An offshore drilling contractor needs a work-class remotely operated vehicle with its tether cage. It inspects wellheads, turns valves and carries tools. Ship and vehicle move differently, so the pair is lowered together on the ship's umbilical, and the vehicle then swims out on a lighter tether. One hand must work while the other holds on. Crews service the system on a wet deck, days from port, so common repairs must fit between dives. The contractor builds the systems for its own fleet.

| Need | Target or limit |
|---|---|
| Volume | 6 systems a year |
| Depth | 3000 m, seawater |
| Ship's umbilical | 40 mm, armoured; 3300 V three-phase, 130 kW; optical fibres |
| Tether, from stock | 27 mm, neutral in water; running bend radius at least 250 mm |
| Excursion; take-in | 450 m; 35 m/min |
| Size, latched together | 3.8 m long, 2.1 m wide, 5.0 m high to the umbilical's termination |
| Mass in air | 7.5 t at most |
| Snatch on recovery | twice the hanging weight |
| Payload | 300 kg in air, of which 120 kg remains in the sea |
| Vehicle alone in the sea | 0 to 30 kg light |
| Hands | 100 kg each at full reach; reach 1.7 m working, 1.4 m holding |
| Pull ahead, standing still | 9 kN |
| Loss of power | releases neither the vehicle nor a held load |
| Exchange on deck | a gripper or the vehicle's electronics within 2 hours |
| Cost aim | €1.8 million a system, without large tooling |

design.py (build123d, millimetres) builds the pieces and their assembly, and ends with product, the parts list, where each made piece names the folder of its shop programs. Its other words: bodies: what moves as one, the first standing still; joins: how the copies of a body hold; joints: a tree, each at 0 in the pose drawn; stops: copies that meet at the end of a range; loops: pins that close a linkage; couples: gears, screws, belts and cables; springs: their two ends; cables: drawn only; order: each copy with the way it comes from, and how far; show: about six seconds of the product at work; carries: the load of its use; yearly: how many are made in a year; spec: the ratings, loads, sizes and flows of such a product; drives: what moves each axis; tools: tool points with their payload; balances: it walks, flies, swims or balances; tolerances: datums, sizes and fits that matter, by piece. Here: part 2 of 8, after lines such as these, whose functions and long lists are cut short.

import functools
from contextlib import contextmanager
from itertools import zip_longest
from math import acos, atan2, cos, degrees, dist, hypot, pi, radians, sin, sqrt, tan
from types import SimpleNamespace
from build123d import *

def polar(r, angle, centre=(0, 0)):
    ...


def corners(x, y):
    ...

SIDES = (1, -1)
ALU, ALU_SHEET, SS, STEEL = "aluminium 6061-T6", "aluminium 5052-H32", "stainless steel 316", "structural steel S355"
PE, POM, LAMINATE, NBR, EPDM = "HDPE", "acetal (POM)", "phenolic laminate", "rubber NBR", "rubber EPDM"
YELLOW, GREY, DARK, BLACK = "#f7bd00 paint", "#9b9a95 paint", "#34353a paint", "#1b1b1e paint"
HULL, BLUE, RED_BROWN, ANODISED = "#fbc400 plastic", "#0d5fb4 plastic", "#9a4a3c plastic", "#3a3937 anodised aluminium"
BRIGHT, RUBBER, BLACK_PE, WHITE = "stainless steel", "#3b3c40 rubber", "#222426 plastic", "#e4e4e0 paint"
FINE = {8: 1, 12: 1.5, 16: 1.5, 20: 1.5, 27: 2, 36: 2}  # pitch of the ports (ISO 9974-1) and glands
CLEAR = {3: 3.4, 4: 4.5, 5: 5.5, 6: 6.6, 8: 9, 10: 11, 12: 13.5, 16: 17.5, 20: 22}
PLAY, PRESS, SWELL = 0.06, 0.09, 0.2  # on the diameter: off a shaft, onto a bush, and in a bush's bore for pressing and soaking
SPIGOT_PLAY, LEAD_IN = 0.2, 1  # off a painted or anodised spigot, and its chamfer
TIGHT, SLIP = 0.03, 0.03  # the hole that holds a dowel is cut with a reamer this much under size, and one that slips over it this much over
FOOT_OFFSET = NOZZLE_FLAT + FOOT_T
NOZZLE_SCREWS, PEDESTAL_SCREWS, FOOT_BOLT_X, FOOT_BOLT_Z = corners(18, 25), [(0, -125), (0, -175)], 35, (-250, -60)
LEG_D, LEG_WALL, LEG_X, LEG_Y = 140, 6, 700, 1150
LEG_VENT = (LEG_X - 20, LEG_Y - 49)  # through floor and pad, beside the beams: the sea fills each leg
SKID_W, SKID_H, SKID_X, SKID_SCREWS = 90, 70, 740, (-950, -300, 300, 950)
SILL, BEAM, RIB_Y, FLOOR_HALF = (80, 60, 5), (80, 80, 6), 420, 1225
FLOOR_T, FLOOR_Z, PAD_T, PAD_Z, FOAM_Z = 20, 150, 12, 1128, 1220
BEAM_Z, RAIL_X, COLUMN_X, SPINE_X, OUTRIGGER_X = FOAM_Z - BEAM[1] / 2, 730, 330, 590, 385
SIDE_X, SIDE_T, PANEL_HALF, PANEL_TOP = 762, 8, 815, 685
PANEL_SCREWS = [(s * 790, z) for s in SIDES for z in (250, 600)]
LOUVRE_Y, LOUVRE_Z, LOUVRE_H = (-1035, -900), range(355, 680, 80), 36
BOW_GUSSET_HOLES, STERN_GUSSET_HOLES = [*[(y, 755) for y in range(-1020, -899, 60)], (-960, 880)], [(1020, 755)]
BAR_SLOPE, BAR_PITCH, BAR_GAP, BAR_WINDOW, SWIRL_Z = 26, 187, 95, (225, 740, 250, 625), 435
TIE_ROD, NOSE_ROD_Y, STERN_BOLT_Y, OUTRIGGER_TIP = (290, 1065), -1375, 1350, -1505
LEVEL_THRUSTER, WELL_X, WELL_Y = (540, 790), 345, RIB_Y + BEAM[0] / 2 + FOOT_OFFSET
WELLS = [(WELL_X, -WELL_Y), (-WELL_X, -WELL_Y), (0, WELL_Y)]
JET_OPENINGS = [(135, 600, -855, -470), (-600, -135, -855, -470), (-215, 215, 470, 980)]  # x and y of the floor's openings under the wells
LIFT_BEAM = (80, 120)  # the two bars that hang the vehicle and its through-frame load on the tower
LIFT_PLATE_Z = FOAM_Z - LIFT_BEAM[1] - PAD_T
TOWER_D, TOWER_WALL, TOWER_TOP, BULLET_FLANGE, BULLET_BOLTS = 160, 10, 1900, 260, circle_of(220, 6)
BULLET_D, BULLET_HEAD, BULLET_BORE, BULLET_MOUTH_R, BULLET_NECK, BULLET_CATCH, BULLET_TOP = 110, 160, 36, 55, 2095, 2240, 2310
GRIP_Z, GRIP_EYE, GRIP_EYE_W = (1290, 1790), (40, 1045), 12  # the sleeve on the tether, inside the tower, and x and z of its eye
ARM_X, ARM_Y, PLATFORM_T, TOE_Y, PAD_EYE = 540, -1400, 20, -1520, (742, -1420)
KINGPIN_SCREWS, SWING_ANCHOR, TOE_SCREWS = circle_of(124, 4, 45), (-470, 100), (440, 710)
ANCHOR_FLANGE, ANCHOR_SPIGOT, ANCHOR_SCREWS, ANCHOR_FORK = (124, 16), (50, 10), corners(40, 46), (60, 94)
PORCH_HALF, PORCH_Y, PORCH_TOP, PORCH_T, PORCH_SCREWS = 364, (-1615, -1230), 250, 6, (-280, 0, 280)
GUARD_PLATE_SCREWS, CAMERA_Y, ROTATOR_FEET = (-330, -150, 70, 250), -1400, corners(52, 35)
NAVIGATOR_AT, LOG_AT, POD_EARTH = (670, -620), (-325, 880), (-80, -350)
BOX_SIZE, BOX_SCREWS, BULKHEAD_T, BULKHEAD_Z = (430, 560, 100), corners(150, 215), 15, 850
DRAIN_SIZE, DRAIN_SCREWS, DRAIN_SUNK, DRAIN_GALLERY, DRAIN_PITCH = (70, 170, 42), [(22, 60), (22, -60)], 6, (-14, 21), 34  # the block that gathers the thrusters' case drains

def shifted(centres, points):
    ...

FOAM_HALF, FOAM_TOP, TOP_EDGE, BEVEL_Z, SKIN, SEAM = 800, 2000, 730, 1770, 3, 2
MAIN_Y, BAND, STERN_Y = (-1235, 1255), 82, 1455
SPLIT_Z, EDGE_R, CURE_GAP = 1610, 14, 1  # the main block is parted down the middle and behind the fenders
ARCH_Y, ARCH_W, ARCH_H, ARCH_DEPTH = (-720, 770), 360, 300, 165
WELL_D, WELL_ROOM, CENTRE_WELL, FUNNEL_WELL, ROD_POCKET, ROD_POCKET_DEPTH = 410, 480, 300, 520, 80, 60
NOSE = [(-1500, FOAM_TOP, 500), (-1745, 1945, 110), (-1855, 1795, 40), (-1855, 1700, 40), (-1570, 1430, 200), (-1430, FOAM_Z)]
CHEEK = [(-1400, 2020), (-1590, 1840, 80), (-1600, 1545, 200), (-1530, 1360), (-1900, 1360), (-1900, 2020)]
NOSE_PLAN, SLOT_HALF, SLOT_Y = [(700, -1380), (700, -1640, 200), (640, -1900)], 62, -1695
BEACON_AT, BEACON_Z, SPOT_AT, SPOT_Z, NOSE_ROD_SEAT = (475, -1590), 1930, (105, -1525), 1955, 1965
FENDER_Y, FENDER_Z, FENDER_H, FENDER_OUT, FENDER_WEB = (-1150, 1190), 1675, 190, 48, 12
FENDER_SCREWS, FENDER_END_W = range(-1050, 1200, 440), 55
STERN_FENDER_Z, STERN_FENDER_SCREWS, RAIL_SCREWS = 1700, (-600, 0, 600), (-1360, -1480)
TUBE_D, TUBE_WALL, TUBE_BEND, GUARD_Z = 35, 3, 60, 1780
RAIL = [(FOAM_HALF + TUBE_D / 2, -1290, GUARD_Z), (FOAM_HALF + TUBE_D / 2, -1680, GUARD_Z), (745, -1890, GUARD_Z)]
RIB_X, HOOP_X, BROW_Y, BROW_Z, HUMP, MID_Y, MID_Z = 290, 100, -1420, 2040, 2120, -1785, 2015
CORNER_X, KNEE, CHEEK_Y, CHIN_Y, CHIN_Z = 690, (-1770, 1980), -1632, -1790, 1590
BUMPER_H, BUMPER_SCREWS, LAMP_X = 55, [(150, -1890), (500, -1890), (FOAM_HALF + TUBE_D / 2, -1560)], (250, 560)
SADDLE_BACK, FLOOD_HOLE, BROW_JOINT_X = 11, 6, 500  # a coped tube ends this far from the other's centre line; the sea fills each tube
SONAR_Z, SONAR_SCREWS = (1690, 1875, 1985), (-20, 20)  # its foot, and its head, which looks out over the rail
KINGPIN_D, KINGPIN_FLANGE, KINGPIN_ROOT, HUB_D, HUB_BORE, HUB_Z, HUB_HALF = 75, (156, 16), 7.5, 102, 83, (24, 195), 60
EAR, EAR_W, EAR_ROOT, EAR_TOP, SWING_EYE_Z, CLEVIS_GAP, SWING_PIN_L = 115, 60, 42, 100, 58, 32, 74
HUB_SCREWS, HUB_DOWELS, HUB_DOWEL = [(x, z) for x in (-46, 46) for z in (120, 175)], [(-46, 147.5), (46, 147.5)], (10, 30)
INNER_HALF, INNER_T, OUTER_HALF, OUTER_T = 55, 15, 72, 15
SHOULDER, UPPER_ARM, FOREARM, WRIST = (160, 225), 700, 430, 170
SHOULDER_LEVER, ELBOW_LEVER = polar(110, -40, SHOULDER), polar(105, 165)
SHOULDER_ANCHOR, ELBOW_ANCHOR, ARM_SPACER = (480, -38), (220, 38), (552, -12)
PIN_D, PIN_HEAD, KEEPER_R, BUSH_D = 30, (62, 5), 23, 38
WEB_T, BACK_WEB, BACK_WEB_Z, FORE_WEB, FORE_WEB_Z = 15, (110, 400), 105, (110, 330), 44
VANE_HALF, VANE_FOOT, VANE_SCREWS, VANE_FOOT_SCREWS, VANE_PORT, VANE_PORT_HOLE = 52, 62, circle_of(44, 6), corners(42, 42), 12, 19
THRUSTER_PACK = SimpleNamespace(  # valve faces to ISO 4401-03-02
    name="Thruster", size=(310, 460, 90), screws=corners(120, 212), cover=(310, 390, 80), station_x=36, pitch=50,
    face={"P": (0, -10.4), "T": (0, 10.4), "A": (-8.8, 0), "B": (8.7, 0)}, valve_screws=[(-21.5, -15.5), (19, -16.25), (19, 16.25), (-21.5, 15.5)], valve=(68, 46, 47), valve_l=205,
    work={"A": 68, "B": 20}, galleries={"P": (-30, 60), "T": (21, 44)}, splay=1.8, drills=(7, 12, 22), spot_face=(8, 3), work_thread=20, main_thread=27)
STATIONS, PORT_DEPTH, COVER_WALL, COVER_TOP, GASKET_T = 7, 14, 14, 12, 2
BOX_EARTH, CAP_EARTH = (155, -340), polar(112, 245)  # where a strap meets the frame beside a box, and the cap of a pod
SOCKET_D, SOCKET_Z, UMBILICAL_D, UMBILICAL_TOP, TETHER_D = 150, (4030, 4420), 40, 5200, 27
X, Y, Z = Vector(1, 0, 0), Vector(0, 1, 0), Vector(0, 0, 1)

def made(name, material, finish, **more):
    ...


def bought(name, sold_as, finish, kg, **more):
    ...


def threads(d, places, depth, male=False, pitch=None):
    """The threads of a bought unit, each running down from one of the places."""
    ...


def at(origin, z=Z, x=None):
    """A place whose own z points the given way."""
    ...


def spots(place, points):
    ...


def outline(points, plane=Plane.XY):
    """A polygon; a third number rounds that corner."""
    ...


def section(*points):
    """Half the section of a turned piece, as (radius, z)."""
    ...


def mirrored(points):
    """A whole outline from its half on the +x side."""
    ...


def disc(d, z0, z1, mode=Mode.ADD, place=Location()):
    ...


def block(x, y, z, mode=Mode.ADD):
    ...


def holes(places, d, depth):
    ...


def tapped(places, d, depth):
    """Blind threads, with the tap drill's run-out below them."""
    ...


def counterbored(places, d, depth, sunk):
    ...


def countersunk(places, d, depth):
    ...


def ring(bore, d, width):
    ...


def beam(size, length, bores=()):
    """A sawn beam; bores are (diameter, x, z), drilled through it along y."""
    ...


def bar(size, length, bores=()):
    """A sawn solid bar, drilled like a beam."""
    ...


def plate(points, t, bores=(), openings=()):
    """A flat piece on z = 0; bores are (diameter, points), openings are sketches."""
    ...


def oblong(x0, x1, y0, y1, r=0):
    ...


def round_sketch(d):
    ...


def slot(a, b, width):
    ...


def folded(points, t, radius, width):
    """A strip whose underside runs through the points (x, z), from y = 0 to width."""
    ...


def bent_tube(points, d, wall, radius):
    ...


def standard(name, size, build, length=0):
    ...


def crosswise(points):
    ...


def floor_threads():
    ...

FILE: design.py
@made("Floor", ALU, GREY)
def make_floor():
    edge, tongue = SKID_X + SILL[0] / 2, PORCH_HALF - 24
    taken = [p for points in floor_threads().values() for p in points] + corners(COLUMN_X, RIB_Y) + [LOG_AT]
    drains = [(x, y) for x in range(-600, 601, 150) for y in (-1020, -280, -140, 0, 140, 280, 570, 720, 870, 1020)
              if min(dist((x, y), p) for p in taken) > 85 and dist((x, y), LOG_AT) > 140 and (y > -800 or abs(x) < 320) and (y < RIB_Y or abs(x) > 200)]
    return plate(mirrored([(edge, FLOOR_HALF, 70), (edge, TOE_Y), (tongue, TOE_Y), (tongue, -FLOOR_HALF, 10)]), FLOOR_T,
                 [*floor_threads().items(), (90, drains), (150, [LOG_AT]), (CLEAR[12], [(s * SKID_X, y) for s in SIDES for y in SKID_SCREWS]), (20, corners(*LEG_VENT))],
                 [outline(oblong(*opening, 60)) for opening in JET_OPENINGS])


make_sill = made("Sill", ALU, GREY)(lambda: beam(SILL, 2 * FLOOR_HALF, [(CLEAR[12], 0, FLOOR_HALF + y) for y in SKID_SCREWS]))
make_floor_beam = made("Floor beam", ALU, GREY)(lambda: beam(SILL, 2 * SKID_X - SILL[0], [(10, 0, 100)]))
make_toe_beam = made("Toe beam", ALU, DARK)(lambda: beam(SILL, -TOE_Y - LEG_Y - SILL[0] / 2))
make_leg = made("Leg", ALU, GREY)(lambda: ring(LEG_D - 2 * LEG_WALL, LEG_D, PAD_Z - FLOOR_Z))
make_column = made("Column", ALU, GREY)(lambda: beam(BEAM, PAD_Z + PAD_T - FLOOR_Z, [(10, 0, 40)]))
TOP_HALF = RAIL_X - BEAM[0] / 2
make_end_beam = made("End beam", ALU, DARK)(lambda: beam(BEAM, 2 * TOP_HALF, [(10, 0, TOP_HALF + 200)]))
make_well_beam = made("Well beam", ALU, DARK)(lambda: bar(BEAM, 2 * TOP_HALF, [(CLEAR[12], 0, TOP_HALF + x + s * FOOT_BOLT_X) for x in (-WELL_X, 0, WELL_X) for s in SIDES]))
make_corner_rail = made("Corner rail", ALU, DARK)(lambda: beam(BEAM, 300))
make_side_rail = made("Side rail", ALU, DARK)(lambda: beam(BEAM, 1120, [(6, 0, 540 + y) for y in GUARD_PLATE_SCREWS]))
make_spine = made("Spine", ALU, DARK)(lambda: beam(BEAM, LEG_Y - RIB_Y - BEAM[0], [(10, 0, 300)]))
make_lift_beam = made("Lift beam", ALU, DARK)(lambda: bar(LIFT_BEAM, 2 * RIB_Y - BEAM[0]))
OUTRIGGER_ROOT = LEG_Y + BEAM[0] / 2
make_bow_outrigger = made("Bow outrigger", ALU, DARK)(lambda: bar(BEAM, -OUTRIGGER_TIP - OUTRIGGER_ROOT, [(CLEAR[16], 0, -NOSE_ROD_Y - OUTRIGGER_ROOT)]))
make_stern_outrigger = made("Stern outrigger", ALU, DARK)(lambda: bar(BEAM, 40 + STERN_BOLT_Y - OUTRIGGER_ROOT, [(CLEAR[16], 0, STERN_BOLT_Y - OUTRIGGER_ROOT)]))


def level_thruster(sx, sy):
    """A corner thruster hangs by its foot, with the motor inboard toward the vehicle's end."""
    way = Vector(sx, -sy, 0).normalized()
    return at((sx * LEVEL_THRUSTER[0], sy * LEVEL_THRUSTER[1], PAD_Z - FOOT_OFFSET), way, way.cross(Z))


def foot_bolts(place, depth, rows=FOOT_BOLT_Z):
    return [place * at((s * FOOT_BOLT_X, -FOOT_OFFSET - depth, z), -Y) for s in SIDES for z in rows]


THRUST_RIB = [(sum(LEVEL_THRUSTER) - y, y) for y in (LEG_Y - BEAM[0] / 2, sum(LEVEL_THRUSTER) - SPINE_X + BEAM[0] / 2)]


@made("Corner pad", ALU, DARK)
def make_corner_pad():
    x, y, spine = LEG_X + LEG_D / 2, LEG_Y + LEG_D / 2, SPINE_X + BEAM[0] / 2
    return plate([(200, OUTRIGGER_ROOT, 10), (200, 1048, 30), (488, 760, 30), (spine, 760, 10), (spine, 950, 30), (x, 950), (x, y, LEG_D / 2), (LEG_X - 60, y, 10), (LEG_X - 90, OUTRIGGER_ROOT, 10)], PAD_T,
                 [(CLEAR[12], [tuple(b.position)[:2] for b in foot_bolts(level_thruster(1, 1), 0)]), (CLEAR[20], [TIE_ROD]), (20, [LEG_VENT])])


@made("Thrust rib", ALU, DARK)
def make_thrust_rib():
    """Stands on the pad over a corner thruster's axis, from the end beam to the spine."""
    half, length = PAD_T / 2, dist(*THRUST_RIB)
    with BuildPart() as p:
        extrude(section((-half, -half), (half, half), (half, length - half), (-half, length + half)), BEAM[1] / 2, both=True)
    return p.part


GUSSET_Y = LEG_Y - sqrt((LEG_D / 2) ** 2 - (SIDE_X - LEG_X) ** 2)


def gusset(way, shoulder, bores, openings=()):
    return plate([(way * GUSSET_Y, FLOOR_Z), (way * (PANEL_HALF + 5), FLOOR_Z), (way * (PANEL_HALF + 5), PANEL_TOP, 40), (way * shoulder, PAD_Z), (way * GUSSET_Y, PAD_Z)], SIDE_T, [(10, bores)], openings)


@made("Bow gusset", ALU, GREY)
def make_bow_gusset():
    return gusset(-1, 955, BOW_GUSSET_HOLES, [slot((LOUVRE_Y[0], z), (LOUVRE_Y[1], z), LOUVRE_H) for z in LOUVRE_Z] + [slot((-1088, 290), (-1088, 720), 10), slot((-845, 220), (-845, 640), 12)])


make_stern_gusset = made("Stern gusset", ALU, GREY)(lambda: gusset(1, 990, STERN_GUSSET_HOLES))
make_panel_tab = made("Panel tab", ALU, GREY)(lambda: plate(oblong(-20, 45, -30, 30, 6), SIDE_T, [(8, [(0, 0)])]))


@made("Side panel", ALU, GREY)
def make_side_panel():
    near, far, low, top = BAR_WINDOW
    rise = (far - near) * tan(radians(BAR_SLOPE))
    with BuildSketch() as bars:
        for k in range(4):
            z = 515 - k * BAR_PITCH
            add(outline([(far, z), (far, z + BAR_GAP + 30 * (k == 0)), (near, z + BAR_GAP + rise), (near, z + rise)]))
        add(outline(oblong(near, far, low, top)), mode=Mode.INTERSECT)
        fillet(vertices(), 6)
        mirror(about=Plane.YZ)
    with BuildSketch() as swirl:
        with BuildLine() as arm:
            CenterArc((25, 0), 58, 200, -160)
            TangentArc(arm.edges()[-1] @ 1, polar(112, 250), tangent=arm.edges()[-1] % 1)
            TangentArc(arm.edges()[-1] @ 1, polar(165, 130), tangent=arm.edges()[-1] % 1)
            offset(amount=14)
        make_face()
    feet = [outline([(y - 70, FLOOR_Z - 1), (y + 70, FLOOR_Z - 1), (y + 45, FLOOR_Z + 45, 20), (y - 45, FLOOR_Z + 45, 20)]) for y in range(-600, 601, 300)]
    with BuildPart() as p:
        add(plate(oblong(-PANEL_HALF, PANEL_HALF, FLOOR_Z, PANEL_TOP, 8), SIDE_T, openings=[bars.sketch, *feet, *[Pos(0, SWIRL_Z) * Rot(0, 0, a) * swirl.sketch for a in (100, 280)]]))
        countersunk(spots(Pos(0, 0, SIDE_T), PANEL_SCREWS), 8, SIDE_T)
    return p.part


@made("Valve guard", ALU, GREY)
def make_valve_guard():
    return plate([(-370, 1205, 10), (-370, 1125, 10), (-440, 1125, 10), (-440, 690, 30), (-20, 690, 20), (-130, 925, 20), (360, 925, 20), (360, 1205, 10)], 6, [(CLEAR[6], [(y, BEAM_Z) for y in GUARD_PLATE_SCREWS])],
                 [slot((y, 750), (y, 865), 44) for y in (-375, -295, -215)] + [outline([(-165, 730, 8), (-85, 730, 8), (-165, 890, 8)]), outline(oblong(-390, 310, 985, 1085, 30))])


@made("Bulkhead", ALU, GREY)
def make_bulkhead():
    half = RIB_Y + BEAM[0] / 2 - 15
    return plate(oblong(-half, half, -235, 235, 15), BULKHEAD_T, [(10, [(y, -x) for x, y in BOX_SCREWS + THRUSTER_PACK.screws + DRAIN_SCREWS]), (6, [(BOX_EARTH[1], -BOX_EARTH[0])]), (100, [(-310, 0), (310, 0)])],
                 [slot((-110, s * 150), (110, s * 150), 110) for s in SIDES])


make_lift_plate = made("Lift plate", ALU, DARK)(lambda: plate(oblong(-145, 145, -130, 130, 20), PAD_T, [(90, [(0, 0)])]))
make_camera_plate = made("Camera plate", ALU, DARK)(lambda: plate(oblong(-70, 70, -60, 60, 12), PAD_T, [(8, ROTATOR_FEET)]))
make_lift_tower = made("Lift tower", ALU, GREY)(lambda: ring(TOWER_D - 2 * TOWER_WALL, TOWER_D, TOWER_TOP - 20 - LIFT_PLATE_Z - PAD_T))
make_tower_flange = made("Tower flange", ALU, GREY)(lambda: plate(round_sketch(BULLET_FLANGE), 20, [(16, BULLET_BOLTS), (80.4, [(0, 0)])]))


@made("Bullet", SS, BRIGHT)
def make_bullet():
    """The latch takes it under the head; the tether leaves by a bell mouth of a full quarter turn, as wide as a head that passes the latch allows."""
    neck, catch, top, r = BULLET_NECK - TOWER_TOP, BULLET_CATCH - TOWER_TOP, BULLET_TOP - TOWER_TOP, BULLET_D / 2
    with BuildPart() as p:
        revolve(section((BULLET_BORE / 2, -8), (39, -8), (40, -7), (40, 0), (BULLET_FLANGE / 2 - 6, 0), (BULLET_FLANGE / 2 - 6, 25), (BULLET_HEAD / 2, 25), (BULLET_HEAD / 2, neck), (r, neck), (r, catch), (BULLET_HEAD / 2, catch),
                        (BULLET_HEAD / 2, top, 6), (BULLET_BORE / 2, top, BULLET_MOUTH_R)), Axis.Z)
        holes(spots(Pos(0, 0, 25), BULLET_BOLTS), CLEAR[16], 25)
    return p.part


@bought("Cable grip", "stainless mesh cable grip for 27 mm cable, 500 long, with offset thimble eye, breaking load 60 kN", BRIGHT, 0.8)
def make_cable_grip():
    """It tightens on the tether as that pulls, and leaves the tail to the gland slack."""
    eye, collar = Vector(GRIP_EYE[0], 0, GRIP_EYE[1]), Vector(TETHER_D / 2 + 6, 0, GRIP_Z[0] + 20)
    with BuildPart() as p:
        disc(TETHER_D + 6, *GRIP_Z)
        disc(TETHER_D + 10, GRIP_Z[0], GRIP_Z[0] + 40)
        disc(10, 0, (collar - eye).length, place=at(eye, collar - eye))
        disc(40, -GRIP_EYE_W / 2, GRIP_EYE_W / 2, place=at(eye, Y))
        disc(16.2, -GRIP_EYE_W / 2, GRIP_EYE_W / 2, Mode.SUBTRACT, at(eye, Y))
        disc(TETHER_D, *GRIP_Z, Mode.SUBTRACT)
    return p.part


@made("Tether lug", ALU, DARK)
def make_tether_lug():
    x, z = GRIP_EYE[0], GRIP_EYE[1] - LIFT_PLATE_Z
    return plate([(x - 22, 0), (x - 22, z - 30, 20), (x + 30, z - 30, 30), (x + 100, -12, 5), (x + 100, 0)], PAD_T, [(16.2, [(x, z)])])


@made("Arm platform", ALU, DARK)
def make_arm_platform():
    x0, x1, anchor = PORCH_HALF + 12, SKID_X + SILL[0] / 2 - 8, (ARM_X - SWING_ANCHOR[1], ARM_Y - SWING_ANCHOR[0])
    with BuildPart() as p:
        add(plate([(x0, TOE_Y), (x1, TOE_Y), (x1, -1250, 10), (600, -1250, 30), (510, -1100, 60), (510, -862, 30), (x0, -862, 30)], PLATFORM_T,
                  [(12, shifted([(ARM_X, ARM_Y)], KINGPIN_SCREWS) + shifted([anchor], crosswise(ANCHOR_SCREWS))), (16, [PAD_EYE]), (ANCHOR_SPIGOT[0], [anchor])]))
        tapped([at((x, TOE_Y, PLATFORM_T / 2), -Y) for x in TOE_SCREWS], 10, 22)
    return p.part


PORCH = [(-PORCH_HALF + PORCH_T, FLOOR_Z), (-PORCH_HALF + PORCH_T, PORCH_TOP - PORCH_T), (PORCH_HALF - PORCH_T, PORCH_TOP - PORCH_T), (PORCH_HALF - PORCH_T, FLOOR_Z)]


@made("Porch", ALU_SHEET, "#6f6468 paint")
def make_porch():
    with BuildPart() as p:
        add(folded(PORCH, PORCH_T, 10, PORCH_Y[1] - PORCH_Y[0]))
        holes([Pos(x, 16, PORCH_TOP) for x in PORCH_SCREWS], CLEAR[8], PORCH_T)
        holes([Pos(x, y, PORCH_TOP) for x in range(-240, 241, 120) for y in (200, 310)], 25, PORCH_T)
    return p.part


def plastic_bar(w, h, length):
    with BuildSketch() as sketch:
        RectangleRounded(w, h, 6)
    extrude(sketch.sketch, length)


@made("Skid", PE, BLACK_PE)
def make_skid():
    with BuildPart() as p:
        plastic_bar(SKID_W, SKID_H, 2 * FLOOR_HALF)
        tapped([at((0, -SKID_H / 2, FLOOR_HALF + y), -Y) for y in SKID_SCREWS], 12, 34)
    return p.part


@made("Porch bumper", PE, BLACK_PE)
def make_porch_bumper():
    with BuildPart() as p:
        plastic_bar(60, 50, 680)
        tapped([at((-14, 25, 340 + x), Y) for x in PORCH_SCREWS], 8, 28)
    return p.part


@made("Toe bumper", PE, BLACK_PE)
def make_toe_bumper():
    with BuildPart() as p:
        plastic_bar(100, 40, 400)
        countersunk([at((-30, 20, 200 + s * (TOE_SCREWS[1] - TOE_SCREWS[0]) / 2), Y) for s in SIDES], 10, 40)
    return p.part


@bought("Eye bolt", "eye bolt DIN 580 M16, stainless", WHITE, 0.45, threads=threads(16, [Location()], 18, male=True))
def make_eye_bolt():
    with BuildPart() as p:
        with Locations(at((0, 0, 44), X)):
            Torus(32, 9)
        disc(35, 0, 14)
        disc(16, -18, 0)
    return p.part


# ---- Buoyancy

def hull_section(z0, z1, x0=-FOAM_HALF):
    """The hull across the vehicle, between two heights."""
    with BuildSketch(Plane.XZ) as sketch:
        add(outline(mirrored([(FOAM_HALF, FOAM_Z), (FOAM_HALF, BEVEL_Z, 100), (TOP_EDGE, FOAM_TOP, 45)])))
        add(outline(oblong(x0, FOAM_HALF, z0, z1)), mode=Mode.INTERSECT)
    return sketch.sketch


def along(sketch, y0, y1, mode=Mode.ADD):
    extrude(Pos(0, y0) * sketch, y1 - y0, dir=Y, mode=mode)


def wells(z0, z1, d, centre):
    holes([Pos(x, y, z1) for x, y in WELLS if x >= 0], d, z1 - z0)
    holes([Pos(0, 0, z1)], centre, z1 - z0)


def rod_pockets(wider=0, deeper=0):
    holes(spots(Pos(0, 0, FOAM_TOP), corners(*TIE_ROD)[::3]), ROD_POCKET + 2 * wider, ROD_POCKET_DEPTH + deeper)


@functools.cache
def crown_body():
    with BuildPart() as p:
        along(hull_section(SPLIT_Z, FOAM_TOP, SEAM / 2), *MAIN_Y)
        wells(SPLIT_Z, FOAM_TOP, WELL_D, FUNNEL_WELL)
        rod_pockets()
    return p.part


@functools.cache
def flank_body():
    with BuildPart() as p:
        along(hull_section(FOAM_Z, SPLIT_Z, SEAM / 2), *MAIN_Y)
        wells(FOAM_Z, SPLIT_Z, WELL_ROOM, CENTRE_WELL)
        for y in ARCH_Y:
            with BuildSketch(Plane.YZ.offset(FOAM_HALF - ARCH_DEPTH)):
                add(outline([(y - ARCH_W / 2 - 5, FOAM_Z - 10), (y + ARCH_W / 2 + 5, FOAM_Z - 10), (y + ARCH_W / 2 - 40, FOAM_Z + ARCH_H, 150), (y - ARCH_W / 2 + 40, FOAM_Z + ARCH_H, 150)]))
            extrude(amount=ARCH_DEPTH, mode=Mode.SUBTRACT)
    return p.part


@functools.cache
def nose_block():
    back = MAIN_Y[0] - SEAM
    with BuildPart() as shoulder:
        extrude(outline([*NOSE_PLAN, (FOAM_HALF + 10, NOSE_PLAN[-1][1]), (FOAM_HALF + 10, NOSE_PLAN[0][1])]), FOAM_TOP + 50)
        extrude(outline(CHEEK, Plane.YZ), FOAM_HALF + 10, mode=Mode.INTERSECT)
    with BuildPart() as p:
        along(hull_section(FOAM_Z, FOAM_TOP, SEAM / 2), NOSE_PLAN[-1][1], back)
        extrude(outline([(back, FOAM_Z), (back, FOAM_TOP), *NOSE], Plane.YZ), FOAM_HALF, mode=Mode.INTERSECT)
        add(shoulder.part, mode=Mode.SUBTRACT)
        fillet(sharp_edges(p.part, False), 20)
        extrude(outline([(-1, -1900), (SLOT_HALF, -1900), (SLOT_HALF, SLOT_Y, 40), (-1, SLOT_Y)]), FOAM_TOP, mode=Mode.SUBTRACT)
    return p.part


def nose_pockets(wider=0, deeper=0):
    for place, d, floor in ((BEACON_AT, 124, BEACON_Z), (SPOT_AT, 54, SPOT_Z), ((OUTRIGGER_X, NOSE_ROD_Y), 70, NOSE_ROD_SEAT)):
        holes([Pos(*place, FOAM_TOP)], d + 2 * wider, FOAM_TOP - floor + deeper)


@functools.cache
def nose_body():
    with BuildPart() as p:
        add(nose_block())
        nose_pockets()
    return p.part


@functools.cache
def stern_body():
    front = MAIN_Y[1] + SEAM
    with BuildPart() as p:
        along(hull_section(FOAM_Z, FOAM_TOP), front, STERN_Y)
        extrude(outline([(front, FOAM_Z), (STERN_Y, FOAM_Z), (STERN_Y, BEVEL_Z + 40, 100), (STERN_Y - 25, FOAM_TOP), (front, FOAM_TOP)], Plane.YZ), FOAM_HALF, both=True, mode=Mode.INTERSECT)
    return p.part


def sharp_edges(solid, outside):
    """The outside corners of a solid, or its inside ones."""
    found, rims = [], [(face, set(face.edges())) for face in solid.faces()]
    for edge in solid.edges():
        normals = [face.normal_at(edge @ 0.5) for face, own_edges in rims if edge in own_edges]
        if len(normals) == 2 and normals[0].get_angle(normals[1]) > 5 and solid.is_inside(edge @ 0.5 + (normals[0] - normals[1]).normalized()) != outside:
            found.append(edge)
    return found


def seam_line(y):
    """A shallow V round the hull's top and sides."""
    with BuildPart() as p:
        block((-FOAM_HALF - 1, FOAM_HALF + 1), (y - 6, y + 6), (FOAM_Z - 1, FOAM_TOP + 1))
        loft([outline(mirrored([(FOAM_HALF - deep, FOAM_Z - 5), (FOAM_HALF - deep, BEVEL_Z - 0.15 * deep, 100 - deep), (TOP_EDGE - 0.74 * deep, FOAM_TOP - deep, 45 - deep)]), Plane.XZ.offset(-y - dy))
              for dy, deep in ((-6, -0.3), (0, 0.3), (6, -0.3))], ruled=True, mode=Mode.SUBTRACT)
    return p.part


def covered(edge):
    """A level rim that can't be seen: the mouth of a well in a lower module."""
    level = edge.geom_type == GeomType.CIRCLE and edge.bounding_box().size.Z < 0.1
    return level and (edge.is_closed or abs(edge.arc_center.X) < 0.1)


def eased(solid, outside, r, bevel=0):
    """Rounds the outside corners of a solid, or its inside ones; with a bevel, the covered ones get that instead."""
    if bevel:
        solid = solid.chamfer(bevel, None, [edge for edge in sharp_edges(solid, outside) if covered(edge)])
    rounded = [edge for edge in sharp_edges(solid, outside) if not (bevel and covered(edge))]
    return solid.fillet(r, rounded) if rounded else solid


@functools.cache
def moulded(body, seam, hollow_r, edge_r):
    """The outside of a module, rounded for the mould, with the seam line of its end band; and the room inside its skin."""
    blank, bevels = eased(body().solid(), False, hollow_r), (edge_r, edge_r - 0.6 * SKIN) if body is flank_body else (0, 0)
    with BuildPart() as p:
        add(eased(blank, True, edge_r, bevels[0]))
        core = offset(blank, -SKIN, kind=Kind.ARC if body is nose_body else Kind.INTERSECTION, mode=Mode.PRIVATE).solid()
        if seam:
            add(seam_line(seam), mode=Mode.SUBTRACT)
    return p.part, eased(core, True, edge_r - SKIN, bevels[1])


@functools.cache
def cured(body):
    """The foam of a module: it shrinks off the skin's curves as it cures, and lies on its flats."""
    with BuildPart() as p:
        if body is nose_body:
            add(nose_block())
            offset(amount=-SKIN - CURE_GAP)
            fillet(sharp_edges(p.part, True), EDGE_R)
            nose_pockets(EDGE_R + SKIN, SKIN + 1.5 * CURE_GAP)
        else:
            add(body())
            offset(amount=-SKIN - CURE_GAP, kind=Kind.INTERSECTION)
            chamfer(sharp_edges(p.part, True), EDGE_R + SKIN)
            if body is crown_body:
                rod_pockets(2 * SKIN, SKIN + CURE_GAP)
        flats = p.faces().filter_by(GeomType.PLANE).filter_by(lambda face: face.area > 2e5) if body in (flank_body, crown_body) else p.faces().filter_by(Plane.XY).sort_by(Axis.Z)[:1]
        for flat in flats:
            extrude(offset(flat, -EDGE_R, mode=Mode.PRIVATE), 0.92 * CURE_GAP, dir=flat.normal_at())
    return p.part


def module(name, side, body, kg, inserts, fill_at, rods=(), seam=None, hollow_r=16, edge_r=EDGE_R):
    """A skin and its foam, given for the port side. inserts: (thread, point, way out), cast into the foam behind holes in the skin."""
    def seat(p, way):
        return at((side * p[0], *p[1:]), (side * way.X, way.Y, way.Z))

    def handed(port_side):
        return port_side if side > 0 else port_side.mirror(Plane.YZ)

    def shape(k):
        return handed(moulded(body, seam, hollow_r, edge_r)[k])

    def rod_holes():
        for d, x, y in rods:
            holes([Pos(side * x, y, FOAM_TOP)], d, FOAM_TOP)

    def skin():
        with BuildPart() as p:
            add(shape(0))
            add(shape(1), mode=Mode.SUBTRACT)
            rod_holes()
            for d, *where in inserts:
                holes([seat(*where)], CLEAR[d], SKIN + 1)
            holes([seat(*fill_at)], 25, SKIN + 1)
        return p.part

    def foam():
        with BuildPart() as p:
            add(handed(cured(body)))
            rod_holes()
            for d, *where in inserts:
                holes([seat(*where)], d, SKIN + 4 * d)
        return p.part

    skin = made(f"{name} skin", PE, HULL)(skin)
    skin.outside, skin.inside = lambda: shape(0), lambda: shape(1)
    cast_in = [t for d, *where in inserts for t in threads(d, [seat(*where) * Pos(0, 0, -SKIN)], 4 * d)]
    # The maker buys the resin, and casts the foam in the skin himself
    skin.foam = bought(f"{name} foam", "epoxy casting resin with glass microspheres (syntactic foam for 3000 m, 530 kg/m3), with threaded inserts", "#d9d2b8 plastic", kg, material="resin", threads=cast_in)(foam)
    return skin


FENDER_ENDS, TIE_RODS = (FENDER_Y[0] - FENDER_END_W / 2, FENDER_Y[1] + FENDER_END_W / 2), [(22, x, y) for x, y in corners(*TIE_ROD) if x > 0]


def fender_seats(side, out, ys=FENDER_SCREWS):
    return [at((side * (FOAM_HALF + out), y, FENDER_Z), X * side) for y in ys]


def crown(name, side):
    return module(name, side, crown_body, 323, [(10, (FOAM_HALF, y, FENDER_Z), X) for y in (*FENDER_SCREWS, *FENDER_ENDS)], ((500, 200, SPLIT_Z), -Z), TIE_RODS)


def flank(name, side):
    return module(name, side, flank_body, 318, [], ((500, 200, SPLIT_Z), Z), TIE_RODS, hollow_r=35, edge_r=17)


def nose(name, side):
    inserts = [*[(10, (FOAM_HALF, y, GUARD_Z - 30), X) for y in RAIL_SCREWS], (10, (*SPOT_AT, SPOT_Z), Z), (12, (*BEACON_AT, BEACON_Z), Z)]
    return module(name, side, nose_body, 132, inserts, ((300, MAIN_Y[0] - SEAM, 1800), Y), [(18, OUTRIGGER_X, NOSE_ROD_Y)], MAIN_Y[0] - BAND, 12)


make_port_crown_skin = crown("Port crown", 1)
make_starboard_crown_skin = crown("Starboard crown", -1)
make_port_flank_skin = flank("Port flank", 1)
make_starboard_flank_skin = flank("Starboard flank", -1)
make_port_nose_skin = nose("Port nose", 1)
make_starboard_nose_skin = nose("Starboard nose", -1)
STERN_INSERTS = [*[(16, (s * OUTRIGGER_X, STERN_BOLT_Y, FOAM_Z), -Z) for s in SIDES], *[(10, (x, STERN_Y, STERN_FENDER_Z), Y) for x in STERN_FENDER_SCREWS]]
make_stern_skin = module("Stern", 1, stern_body, 120, STERN_INSERTS, ((0, MAIN_Y[1] + SEAM, 1800), -Y), seam=MAIN_Y[1] + BAND)


@functools.cache
def tie_rod(d, length):
    def build():
        with BuildPart() as p:
            disc(d, -length, 0)
        return p.part
    return standard(f"Tie rod M{d}", f"ROD M{d}x{length}", build, length)


make_spacer = made("Nose spacer", SS, BRIGHT)(lambda: ring(CLEAR[16], 40, 6))


def d_section(y, h, out):
    return outline([(0, y - h / 2), (out, y - h / 2, 0.42 * h), (out, y + h / 2, 0.42 * h), (0, y + h / 2)])


@made("Side fender", EPDM, RUBBER)
def make_side_fender():
    hump = (FENDER_H - 30) / 2
    with BuildPart() as p:
        with BuildSketch():
            add(outline(oblong(0, FENDER_WEB, -FENDER_H / 2, FENDER_H / 2)))
            for s in SIDES:
                add(d_section(s * (FENDER_H - hump) / 2, hump, FENDER_OUT))
                add(Pos(FENDER_WEB, 0) * d_section(s * (FENDER_H - hump) / 2, hump - 2 * FENDER_WEB, FENDER_OUT - 2 * FENDER_WEB + 1), mode=Mode.SUBTRACT)
        extrude(amount=FENDER_Y[1] - FENDER_Y[0])
        holes([at((FENDER_WEB, 0, y - FENDER_Y[0]), X) for y in FENDER_SCREWS], CLEAR[10], FENDER_WEB)
    return p.part


@made("Fender strip", SS, BRIGHT)
def make_fender_strip():
    with BuildPart() as p:
        block((-3, 3), (-12.5, 12.5), (0, FENDER_Y[1] - FENDER_Y[0]))
        holes([at((3, 0, y - FENDER_Y[0]), X) for y in FENDER_SCREWS], CLEAR[10], 6)
    return p.part


@made("Fender end", ALU, "aluminium")
def make_fender_end():
    with BuildPart() as p:
        extrude(outline([(-85, -FENDER_END_W / 2, 14), (85, -FENDER_END_W / 2, 14), (85, FENDER_END_W / 2), (-85, FENDER_END_W / 2)]), FENDER_OUT - 8)
        counterbored([Pos(0, 0, FENDER_OUT - 8)], 10, FENDER_OUT, FENDER_OUT - 26)
    return p.part


def d_fender(h, out, length, screws):
    """A length of hollow D fender; the screws bear inside, on its back."""
    with BuildPart() as p:
        with BuildSketch():
            add(d_section(0, h, out))
            add(Pos(FENDER_WEB, 0) * outline(oblong(0, out - 2 * FENDER_WEB, 24 - h / 2, h / 2 - 24, 8)), mode=Mode.SUBTRACT)
        extrude(amount=length)
        holes([at((out, 0, z), X) for z in screws], CLEAR[10], out)
        holes([at((out, 0, z), X) for z in screws], 18, FENDER_WEB + 2)
    return p.part


make_stern_fender = made("Stern fender", EPDM, RUBBER)(lambda: d_fender(100, FENDER_OUT, 1640, [820 + x for x in STERN_FENDER_SCREWS]))


# ---- Nose guard

def between(a, b, share):
    return tuple(Vector(a) + (Vector(b) - Vector(a)) * share)


BROW_CORNER, KNEE_AT, RIB_FOOT = (CORNER_X + 15, BROW_Y, BROW_Z), (CORNER_X, *KNEE), (CORNER_X - 10, RAIL[2][1], GUARD_Z)
SHIN, THIGH, SIDE_TUBE_X = Vector(RIB_FOOT) - Vector(KNEE_AT), Vector(KNEE_AT) - Vector(BROW_CORNER), FOAM_HALF - TUBE_D / 2
TEMPLE, CROSS_END = (SIDE_TUBE_X, -1525, 1992), between(BROW_CORNER, KNEE_AT, 0.88)
CROSS_BEND = Vector(CORNER_X - 210, MID_Y, MID_Z)
CROSS_STUB = tuple(Vector(CROSS_END) + THIGH.cross(CROSS_BEND - Vector(CROSS_END)).cross(THIGH).normalized() * 80)  # square to the tube that it meets

CHEEK_LINE = [between(BROW_CORNER, KNEE_AT, (Vector(TEMPLE) - Vector(BROW_CORNER)).dot(THIGH) / THIGH.dot(THIGH)), TEMPLE, (SIDE_TUBE_X, CHEEK_Y, 1865), (SIDE_TUBE_X, CHEEK_Y, 1500), (SIDE_TUBE_X, -1462, FOAM_Z + 5)]
BROW_JOINT, SIDE_RIB_END = (BROW_JOINT_X, BROW_Y, BROW_Z), (SIDE_TUBE_X, CHEEK_Y, 1815)
SIDE_RIB_ROOT = between(KNEE_AT, RIB_FOOT, (Vector(SIDE_RIB_END) - Vector(KNEE_AT)).dot(SHIN) / SHIN.dot(SHIN))
# Each tube's centre line, and the ways of the tubes that its first and its last end are coped to
GUARD = {
    "Guard rail": (mirrored(RAIL), None, None),
    "Guard brow": (mirrored([BROW_JOINT, (RIB_X - 45, BROW_Y, BROW_Z), (HOOP_X + 40, BROW_Y - 30, HUMP)]), None, None),
    "Guard cross tube": (mirrored([CROSS_END, CROSS_STUB, tuple(CROSS_BEND)]), THIGH, Vector(-THIGH.X, THIGH.Y, THIGH.Z)),
    "Guard chin tube": (mirrored([(SIDE_TUBE_X, CHEEK_Y, CHIN_Z), (690, CHIN_Y, CHIN_Z)]), Z, Z),
    "Guard hoop": ([(0, BROW_Y - 30, HUMP), (0, -1650, HUMP - 10), (0, MID_Y, MID_Z)], X, X),
    "Guard upper rib": ([(0, BROW_Y, BROW_Z), (0, MID_Y, MID_Z)], X, X),
    "Guard lower rib": ([(0, MID_Y, MID_Z), (0, RAIL[2][1], GUARD_Z)], X, X),
    "Port corner tube": ([RIB_FOOT, KNEE_AT, BROW_CORNER, BROW_JOINT], X, None),
    "Port cheek tube": (CHEEK_LINE, THIGH, None),
    "Port side rib": ([SIDE_RIB_ROOT, SIDE_RIB_END], SHIN, Z),
}
GUARD.update({name.replace("Port", "Starboard"): ([(-x, y, z) for x, y, z in line], *[way and Vector(-way.X, way.Y, way.Z) for way in ways])
              for name, (line, *ways) in GUARD.items() if "Port" in name})


def tube_line(name):
    """The centre line of a tube as it is cut, before its ends are coped."""
    line, first, last = GUARD[name]
    ends = [between(a, b, SADDLE_BACK / dist(a, b)) if way else a for a, b, way in ((line[0], line[1], first), (line[-1], line[-2], last))]
    return [ends[0], *line[1:-1], ends[1]]


def tube_place(name):
    """A straight tube is built along its own z, and a bent one where it stands."""
    line = tube_line(name)
    return at(line[0], Vector(line[1]) - Vector(line[0])) if len(line) == 2 else Location()


def copes(name):
    """Where the cutter enters for each saddle."""
    line, *ways = GUARD[name]
    return [tube_place(name).inverse() * at(p, way) * Pos(0, 0, TUBE_D) for p, way in zip((line[0], line[-1]), ways) if way]


def guard_tube(name, bores=()):
    def build():
        line, own = tube_line(name), tube_place(name).inverse()
        a, b = max(zip(line, line[1:]), key=lambda run: dist(*run))
        flood = at(between(a, b, 0.5), (Vector(b) - Vector(a)).cross(Z if a[:2] != b[:2] else X))
        with BuildPart() as p:
            add(ring(TUBE_D - 2 * TUBE_WALL, TUBE_D, dist(*line)) if len(line) == 2 else bent_tube(line, TUBE_D, TUBE_WALL, TUBE_BEND))
            for cutter in copes(name):
                holes([cutter], TUBE_D, 2 * TUBE_D)
            for d, place in bores or [(FLOOD_HOLE, own * flood)]:
                holes([place * Pos(0, 0, TUBE_D)], d, 2 * TUBE_D)
        return p.part
    return made(name, SS, "#c9bdb8 stainless steel")(build)


def sonar_seats(out):
    return [at((x, RAIL[2][1] - out, GUARD_Z), -Y) for x in SONAR_SCREWS]


def bumper_seats(z):
    return [Pos(s * x, y, z) for s in SIDES for x, y in BUMPER_SCREWS]


def lamp_seats(z):
    return [Pos(s * x, CHIN_Y, z) for s in SIDES for x in LAMP_X]


make_guard_rail = guard_tube("Guard rail", [(CLEAR[8], seat) for seat in bumper_seats(GUARD_Z) + sonar_seats(0)])
make_guard_brow = guard_tube("Guard brow")
make_guard_cross_tube = guard_tube("Guard cross tube")
make_guard_chin_tube = guard_tube("Guard chin tube", [*[(CLEAR[8], seat) for seat in lamp_seats(CHIN_Z)], (FLOOD_HOLE, Pos(0, CHIN_Y, CHIN_Z))])
make_guard_hoop = guard_tube("Guard hoop")
make_guard_upper_rib = guard_tube("Guard upper rib")
make_guard_lower_rib = guard_tube("Guard lower rib")
make_port_corner_tube = guard_tube("Port corner tube")
make_starboard_corner_tube = guard_tube("Starboard corner tube")
make_port_cheek_tube = guard_tube("Port cheek tube")
make_starboard_cheek_tube = guard_tube("Starboard cheek tube")
make_port_side_rib = guard_tube("Port side rib")
make_starboard_side_rib = guard_tube("Starboard side rib")
make_guard_foot = made("Guard foot", SS, BRIGHT)(lambda: plate(oblong(-90, 90, -16, 16.7), 6, [(CLEAR[10], [(60, 0), (-60, 0)])]))


@made("Nose bumper", PE, "#303236 plastic")
def make_nose_bumper():
    (x, y0, _), (_, y1, _), (x2, y2, _) = RAIL
    with BuildPart() as p:
        extrude(outline([(1, y2 + 22), (1, y2 - 32), (x2 + 22, y2 - 32, 70), (x + 32, y1 - 5, 100), (x + 32, -1520, 15), (x - 14, -1520), (x - 14, y1 + 3, 60), (x2 - 15, y2 + 22, 50)]), BUMPER_H)
        holes(spots(Pos(0, 0, BUMPER_H), BUMPER_SCREWS), 8, BUMPER_H)
    return p.part


@bought("Beacon", "acoustic positioning transponder with battery, 3000 m", RED_BROWN, 1.2, threads=threads(12, [Location()], 30, male=True))
def make_beacon():
    with BuildPart() as p:
        revolve(section((0, -30), (6, -30), (6, 0), (46, 0), (46, 40), (58, 40), (58, 50), (46, 50), (46, 62), (54, 62), (54, 72), (44, 72), (44, 112, 10), (0, 112)), Axis.Z)
    return p.part


@bought("Spot lamp", "subsea LED lamp 24 V 20 W on a stalk", BLACK, 0.4, threads=threads(10, [Location()], 28, male=True))
def make_spot_lamp():
    with BuildPart() as p:
        disc(10, -28, 0)
        disc(26, 0, 67)
        disc(54, -35, 35, place=at((0, 0, 83), Y))
    return p.part


@bought("Flood lamp", "subsea LED flood lamp 120 V 100 W", RED_BROWN, 1.1, threads=threads(8, [Location()], 20))
def make_flood_lamp():
    with BuildPart() as p:
        disc(30, -45, 0)
        disc(64, -50, 30, place=at((0, 0, -70), -Y))
        disc(84, 30, 55, place=at((0, 0, -70), -Y))
        holes([Location()], 8, 20)
    return p.part


@bought("Sonar", "scanning sonar head 675 kHz, 24 V 12 W, in its clamp", "#3b1f22 plastic", 3.8, threads=threads(8, sonar_seats(-TUBE_D / 2), 24))
def make_sonar():
    foot, head, top = SONAR_Z
    with BuildPart() as p:
        revolve(Pos(0, MID_Y) * section((0, foot), (42, foot, 8), (42, head), (52, head), (52, top, 25), (0, top)), Axis((0, MID_Y, 0), Z))
        extrude(outline(oblong(-48, 48, RAIL[2][1] + TUBE_D / 2, MID_Y + 48, 15), Plane.XY.offset(GUARD_Z)), 15, both=True)
        holes(sonar_seats(-TUBE_D / 2), 8, 24)
    return p.part


# ---- Arms

@functools.cache
def cylinder(name, bore, d, rod, closed, stroke, eye, widths, pin, kind="double acting, with load-holding valves and stroke transducer", fork=0):
    """Barrel and rod of a hydraulic cylinder. Each has its own eye at the origin; the barrel points to +x."""
    sold_as, neck = f"hydraulic cylinder {bore}/{rod} x {stroke}, 207 bar, {kind}", eye * 0.9
    floor, gland, on_x = neck + 8, closed - eye * (1 if fork else 0.8), at((0, 0, 0), X)

    def with_eye(width):
        disc(eye, -width / 2, width / 2, place=at((0, 0, 0), Y))
        disc(pin, -width / 2, width / 2, Mode.SUBTRACT, at((0, 0, 0), Y))

    def barrel():
        with BuildPart() as p:
            disc(min(rod, widths[0] - 2), 0, neck, place=on_x)
            disc(d, neck, gland, place=on_x)
            disc(bore, floor, floor + stroke + 20, Mode.SUBTRACT, on_x)
            disc(rod + 0.1, floor, gland, Mode.SUBTRACT, on_x)
            with_eye(widths[0])
        return p.part

    def piston_rod():
        with BuildPart() as p:
            disc(rod, floor - closed, 0, place=on_x)
            disc(bore - 0.1, floor - closed, floor - closed + 20, place=on_x)
            with_eye(widths[1])
            if fork:
                block((-eye / 2 - 16, 0), (-widths[1] / 2, widths[1] / 2), (-eye / 2, eye / 2))
                block((-eye / 2 - 10, eye), (-fork / 2, fork / 2), (-eye, eye), Mode.SUBTRACT)
                disc(pin, -eye, eye, Mode.SUBTRACT, at((0, 0, 0), Y))
        return p.part

    parts = (bought(f"{name} barrel", sold_as, ANODISED, ((d * d - bore * bore) * closed + (eye * eye - pin * pin) * widths[0]) * 4.5e-6)(barrel),
             bought(f"{name} rod", sold_as, "chrome", (rod * rod * closed + (eye * eye - pin * pin) * widths[1]) * 5e-6)(piston_rod))
    parts[0].closed, parts[0].stroke, parts[0].gland, parts[0].d = closed, stroke, gland, d
    return parts


LINK_CYLINDER = cylinder("Link cylinder", 50, 62, 28, 380, 205, 52, (2 * OUTER_HALF - 2, 2 * INNER_HALF - 2), PIN_D)
SWING_CYLINDER = cylinder("Swing cylinder", 40, 52, 22, 368, 208, 50, (30, 30), PIN_D)


SWING_FLANGE_T = HUB_Z[0] - KINGPIN_FLANGE[1]
KINGPIN_TOP = HUB_Z[1] + SWING_FLANGE_T + 0.3


@made("Kingpin", SS, BRIGHT)
def make_kingpin():
    """The shoulder's peak of 4400 N m gives 106 MPa in its shank, and 180 in the root's radius."""
    r, top = (KINGPIN_D - PLAY) / 2, KINGPIN_TOP
    with BuildPart() as p:
        revolve(section((0, 0), (KINGPIN_FLANGE[0] / 2, 0), (KINGPIN_FLANGE[0] / 2, KINGPIN_FLANGE[1]), (r, KINGPIN_FLANGE[1], KINGPIN_ROOT), (r, top - 2), (r - 1, top), (0, top)), Axis.Z)
        tapped([Pos(0, 0, top)], 16, 30)
        countersunk(spots(Pos(0, 0, KINGPIN_FLANGE[1]), KINGPIN_SCREWS), 12, KINGPIN_FLANGE[1])
    return p.part


def flanged_bush(shaft, d, length, flange, t, mouth=0.6):
    """The flange lies above z = 0."""
    r, bore = (d + PRESS) / 2, shaft + SWELL
    with BuildPart() as p:
        revolve(section((bore / 2, -length), (r - 0.5, -length), (r, 1 - length), (r, 0), (flange / 2, 0), (flange / 2, t), (bore / 2 + mouth, t), (bore / 2, t - mouth)), Axis.Z)
    return p.part


make_swing_bush = made("Swing bush", LAMINATE, "#8a6a3a plastic")(lambda: flanged_bush(KINGPIN_D, HUB_BORE, 40, HUB_D, SWING_FLANGE_T, KINGPIN_ROOT))
make_link_bush = made("Link bush", LAMINATE, "#8a6a3a plastic")(lambda: flanged_bush(PIN_D, BUSH_D, INNER_T - 0.5, 54, 1.8))
make_kingpin_cap = made("Kingpin cap", SS, BRIGHT)(lambda: ring(CLEAR[16], HUB_D, 10))


def both_sides(half, points, depth=0):
    """Places on the two outer faces of a link, for points (x, z)."""
    return [at((x, s * (half - depth), z), Y * s) for s in SIDES for x, z in points]


CLEVIS_Z = (SWING_EYE_Z - CLEVIS_GAP / 2, SWING_EYE_Z + CLEVIS_GAP / 2)
EAR_SEAT, ANCHOR_SEAT = Pos(0, EAR, EAR_TOP) * Rot(0, 0, -90), Pos(0, 0, ANCHOR_FORK[1]) * Rot(0, 0, 180)


@made("Turret hub", ALU, ANODISED)
def make_turret_hub():
    """Its ear is a clevis for the swing cylinder's rod, and narrows toward the hub, so that the rod passes it at full swing."""
    with BuildPart() as p:
        with BuildSketch(Plane.XY.offset(HUB_Z[0])):
            Circle(HUB_D / 2)
            add(hull_of((0, 0, EAR_ROOT / 2), (0, EAR, EAR_W / 2)))
            fillet(vertices().filter_by(lambda v: 1 < v.Y < HUB_D / 2), 15)
        extrude(amount=EAR_TOP - HUB_Z[0])
        extrude(outline(oblong(HUB_D / 2 + 1, EAR + EAR_W, *CLEVIS_Z, 10.5), Plane.YZ), EAR_W, both=True, mode=Mode.SUBTRACT)
        extrude(outline(oblong(-HUB_HALF, HUB_HALF, -INNER_HALF, INNER_HALF, 4), Plane.XY.offset(EAR_TOP)), HUB_Z[1] - EAR_TOP)
        disc(KINGPIN_D + 4, *HUB_Z, Mode.SUBTRACT)
        holes([Pos(0, 0, HUB_Z[1]), at((0, 0, HUB_Z[0]), -Z)], HUB_BORE, 42)
        holes([EAR_SEAT], PIN_D, EAR_TOP)
        tapped([EAR_SEAT * Pos(KEEPER_R, 0)], 6, 14)
        tapped(both_sides(INNER_HALF, HUB_SCREWS), 12, 24)
        holes(both_sides(INNER_HALF, HUB_DOWELS), HUB_DOWEL[0] - TIGHT, HUB_DOWEL[1] - INNER_T + 2)
    return p.part


@made("Anchor block", ALU, ANODISED)
def make_anchor_block():
    """A clevis for the swing cylinder's barrel; its spigot stands in the platform, and takes the push."""
    (w, t), (fork, top) = ANCHOR_FLANGE, ANCHOR_FORK
    with BuildPart() as p:
        extrude(outline(oblong(-w / 2, w / 2, -w / 2, w / 2, 20)), t)
        disc(ANCHOR_SPIGOT[0] - SPIGOT_PLAY, -ANCHOR_SPIGOT[1], 0)
        chamfer(edges().sort_by(Axis.Z)[0], LEAD_IN)
        extrude(outline([(-w / 2, -fork / 2), (fork / 2, -fork / 2, 25), (fork / 2, fork / 2, 25), (-w / 2, fork / 2)]), top)
        extrude(outline(oblong(-fork / 2 - 3, fork, *CLEVIS_Z, 10.5), Plane.XZ), fork, both=True, mode=Mode.SUBTRACT)
        holes([ANCHOR_SEAT], PIN_D, SWING_PIN_L + 2)
        tapped([ANCHOR_SEAT * Pos(KEEPER_R, 0)], 6, 14)
        countersunk(spots(Pos(0, 0, t), ANCHOR_SCREWS), 12, t)
    return p.part


def hull_of(*rounds):
    """The outline round circles (x, y, radius) that are listed anticlockwise."""
    with BuildSketch() as sketch:
        for (x0, y0, r0), (x1, y1, r1) in zip(rounds, [*rounds[1:], rounds[0]]):
            normal = degrees(atan2(y1 - y0, x1 - x0) - acos((r0 - r1) / hypot(x1 - x0, y1 - y0)))
            middle = (sum(c[0] for c in rounds) / len(rounds), sum(c[1] for c in rounds) / len(rounds))
            add(outline([middle, (x0, y0), polar(r0, normal, (x0, y0)), polar(r1, normal, (x1, y1)), (x1, y1)]))
            with Locations((x0, y0)):
                Circle(r0)
    return sketch.sketch


def link_plate(hand, shape, t, bushes=(), pins=(), sunk=False, screws=(), pockets=(), dowels=(), necks=()):
    """A side plate with its outer face on top. The right one (hand 1) takes the pins' heads and keeper screws."""
    top = Pos(0, 0, t)
    with BuildPart() as p:
        extrude(shape, t)
        for pocket in pockets:
            extrude(outline(pocket, Plane.XY.offset(t)), -5, mode=Mode.SUBTRACT)
        for d, where in ((BUSH_D, bushes), (PIN_D, pins), (HUB_DOWEL[0], dowels), (VANE_PORT_HOLE, necks)):
            if where:
                holes(spots(top, where), d, t)
        for d, where in screws:
            counterbored(spots(top, where), d, t, 8) if d == 8 else holes(spots(top, where), CLEAR[d], t)
        if hand > 0:
            holes(spots(top * Pos(KEEPER_R, 0), pins), 6, t)
            if sunk:
                holes(spots(top, pins), PIN_HEAD[0] + 1, PIN_HEAD[1])
    return p.part if hand > 0 else mirror(p.part, Plane.XZ, mode=Mode.PRIVATE)


def web_screws(web, z):
    return [(web[0] + 30, z), (web[1] - 30, z)]


def turret_plate(hand):
    shape = hull_of((10 - HUB_HALF, EAR_TOP + 11, 10), (HUB_HALF, EAR_TOP + 31, 30), (*SHOULDER_LEVER, 42), (*SHOULDER, 50), (10 - HUB_HALF, HUB_Z[1] - 10, 10))
    return link_plate(hand, shape, INNER_T, [SHOULDER], [SHOULDER_LEVER], True, [(12, HUB_SCREWS)], dowels=HUB_DOWELS)


def upper_plate(hand):
    shape = hull_of((0, 0, 66), (SHOULDER_ANCHOR[0], SHOULDER_ANCHOR[1] + 8, 50), (UPPER_ARM, 0, 56), (BACK_WEB[1] - 10, BACK_WEB_Z - 48, 62), (BACK_WEB[0] + 15, BACK_WEB_Z - 48, 62))
    pockets = [[(70, -48, 12), (200, -52, 12), (160, 82, 12), (95, 82, 12)], [(270, -55, 12), (425, -58, 12), (425, 10, 12), (520, 35, 12), (520, 72, 12), (400, 84, 12), (270, 84, 12)]]
    return link_plate(hand, shape, OUTER_T, pins=[(0, 0), (UPPER_ARM, 0), SHOULDER_ANCHOR, ELBOW_ANCHOR], screws=[(8, web_screws(BACK_WEB, BACK_WEB_Z)), (12, [ARM_SPACER])], pockets=pockets)


def fore_plate(hand):
    shape = hull_of((*ELBOW_LEVER, 40), (0, 0, 54), (FOREARM, 0, 54), (0, 12, 50))
    return link_plate(hand, shape, INNER_T, [(0, 0)], [ELBOW_LEVER], True, [(8, [*web_screws(FORE_WEB, FORE_WEB_Z), *web_screws(FORE_WEB, -FORE_WEB_Z), *shifted([(FOREARM, 0)], VANE_SCREWS)])], [oblong(70, 370, -28, 28, 14)], necks=[(FOREARM, 0)])


make_right_turret_plate = made("Right turret plate", ALU, ANODISED)(lambda: turret_plate(1))
make_left_turret_plate = made("Left turret plate", ALU, ANODISED)(lambda: turret_plate(-1))
make_right_upper_plate = made("Right upper plate", ALU, ANODISED)(lambda: upper_plate(1))
make_left_upper_plate = made("Left upper plate", ALU, ANODISED)(lambda: upper_plate(-1))
make_right_forearm_plate = made("Right forearm plate", ALU, ANODISED)(lambda: fore_plate(1))
make_left_forearm_plate = made("Left forearm plate", ALU, ANODISED)(lambda: fore_plate(-1))


def web(span, half, window):
    """The plate between two side plates, about z = 0, with a window for the hoses."""
    with BuildPart() as p:
        add(Pos(0, 0, -WEB_T / 2) * plate(oblong(*span, -half, half), WEB_T, openings=[slot((x, 0), (x + 30, 0), 44) for x in window]))
        tapped(both_sides(half, web_screws(span, 0)), 8, 20)
    return p.part


make_back_web = made("Back web", ALU, ANODISED)(lambda: web(BACK_WEB, OUTER_HALF, [145]))
make_forearm_web = made("Forearm web", ALU, "#6a6866 anodised aluminium")(lambda: web(FORE_WEB, INNER_HALF, []))


@made("Arm spacer", ALU, ANODISED)
def make_arm_spacer():
    with BuildPart() as p:
        disc(30, -OUTER_HALF, OUTER_HALF)
        tapped([Pos(0, 0, OUTER_HALF), at((0, 0, -OUTER_HALF), -Z)], 12, 24)
    return p.part


def flag_pin(length):
    """A pin under a flat head, through which a keeper screw stops it turning or walking."""
    r, (d, t) = (PIN_D - PLAY) / 2, PIN_HEAD
    with BuildPart() as p:
        revolve(section((0, -length), (r - 1, -length), (r, 2 - length), (r, 0), (d / 2, 0), (d / 2, t), (0, t)), Axis.Z)
        countersunk([Pos(KEEPER_R, 0, t)], 6, t)
    return p.part


make_long_pin = made("Long pin", SS, BRIGHT)(lambda: flag_pin(2 * (OUTER_HALF + OUTER_T) + 2))
make_short_pin = made("Short pin", SS, BRIGHT)(lambda: flag_pin(2 * (INNER_HALF + INNER_T) - PIN_HEAD[1]))
make_swing_pin = made("Swing pin", SS, BRIGHT)(lambda: flag_pin(SWING_PIN_L))


VANE, ON_Y = "hydraulic rotary vane actuator 870 N m at 207 bar, with bearings, load-holding valves and resolver", at((0, 0, 0), Y)
VANE_FACE, VANE_PORTS = at((VANE_FOOT, 0, 0), X), both_sides(INNER_HALF, [(0, 0)])


def vane_body(half):
    with BuildSketch(Plane.XZ) as sketch:
        Circle(VANE_HALF)
        add(outline(oblong(0, VANE_FOOT, -VANE_HALF, VANE_HALF)))
    extrude(sketch.sketch, half, both=True)
    tapped(spots(VANE_FACE, VANE_FOOT_SCREWS), 8, 18)


@bought("Vane actuator case", VANE, ANODISED, 3.2, threads=threads(8, spots(VANE_FACE, VANE_FOOT_SCREWS), 18))
def make_vane_actuator_case():
    with BuildPart() as p:
        vane_body(VANE_HALF)
        disc(60.1, -VANE_HALF, VANE_HALF, Mode.SUBTRACT, ON_Y)
        disc(80.1, -30.05, 30.05, Mode.SUBTRACT, ON_Y)
    return p.part


@bought("Vane actuator shaft", VANE, "steel", 2.6, threads=threads(8, both_sides(INNER_HALF, VANE_SCREWS), 18) + threads(VANE_PORT, VANE_PORTS, PORT_DEPTH, pitch=FINE[VANE_PORT]))
def make_vane_actuator_shaft():
    with BuildPart() as p:
        disc(60, -INNER_HALF, INNER_HALF, place=ON_Y)
        disc(80, -30, 30, place=ON_Y)
        holes(both_sides(INNER_HALF, VANE_SCREWS), 8, 18)
        holes(VANE_PORTS, VANE_PORT, PORT_DEPTH)
    return p.part
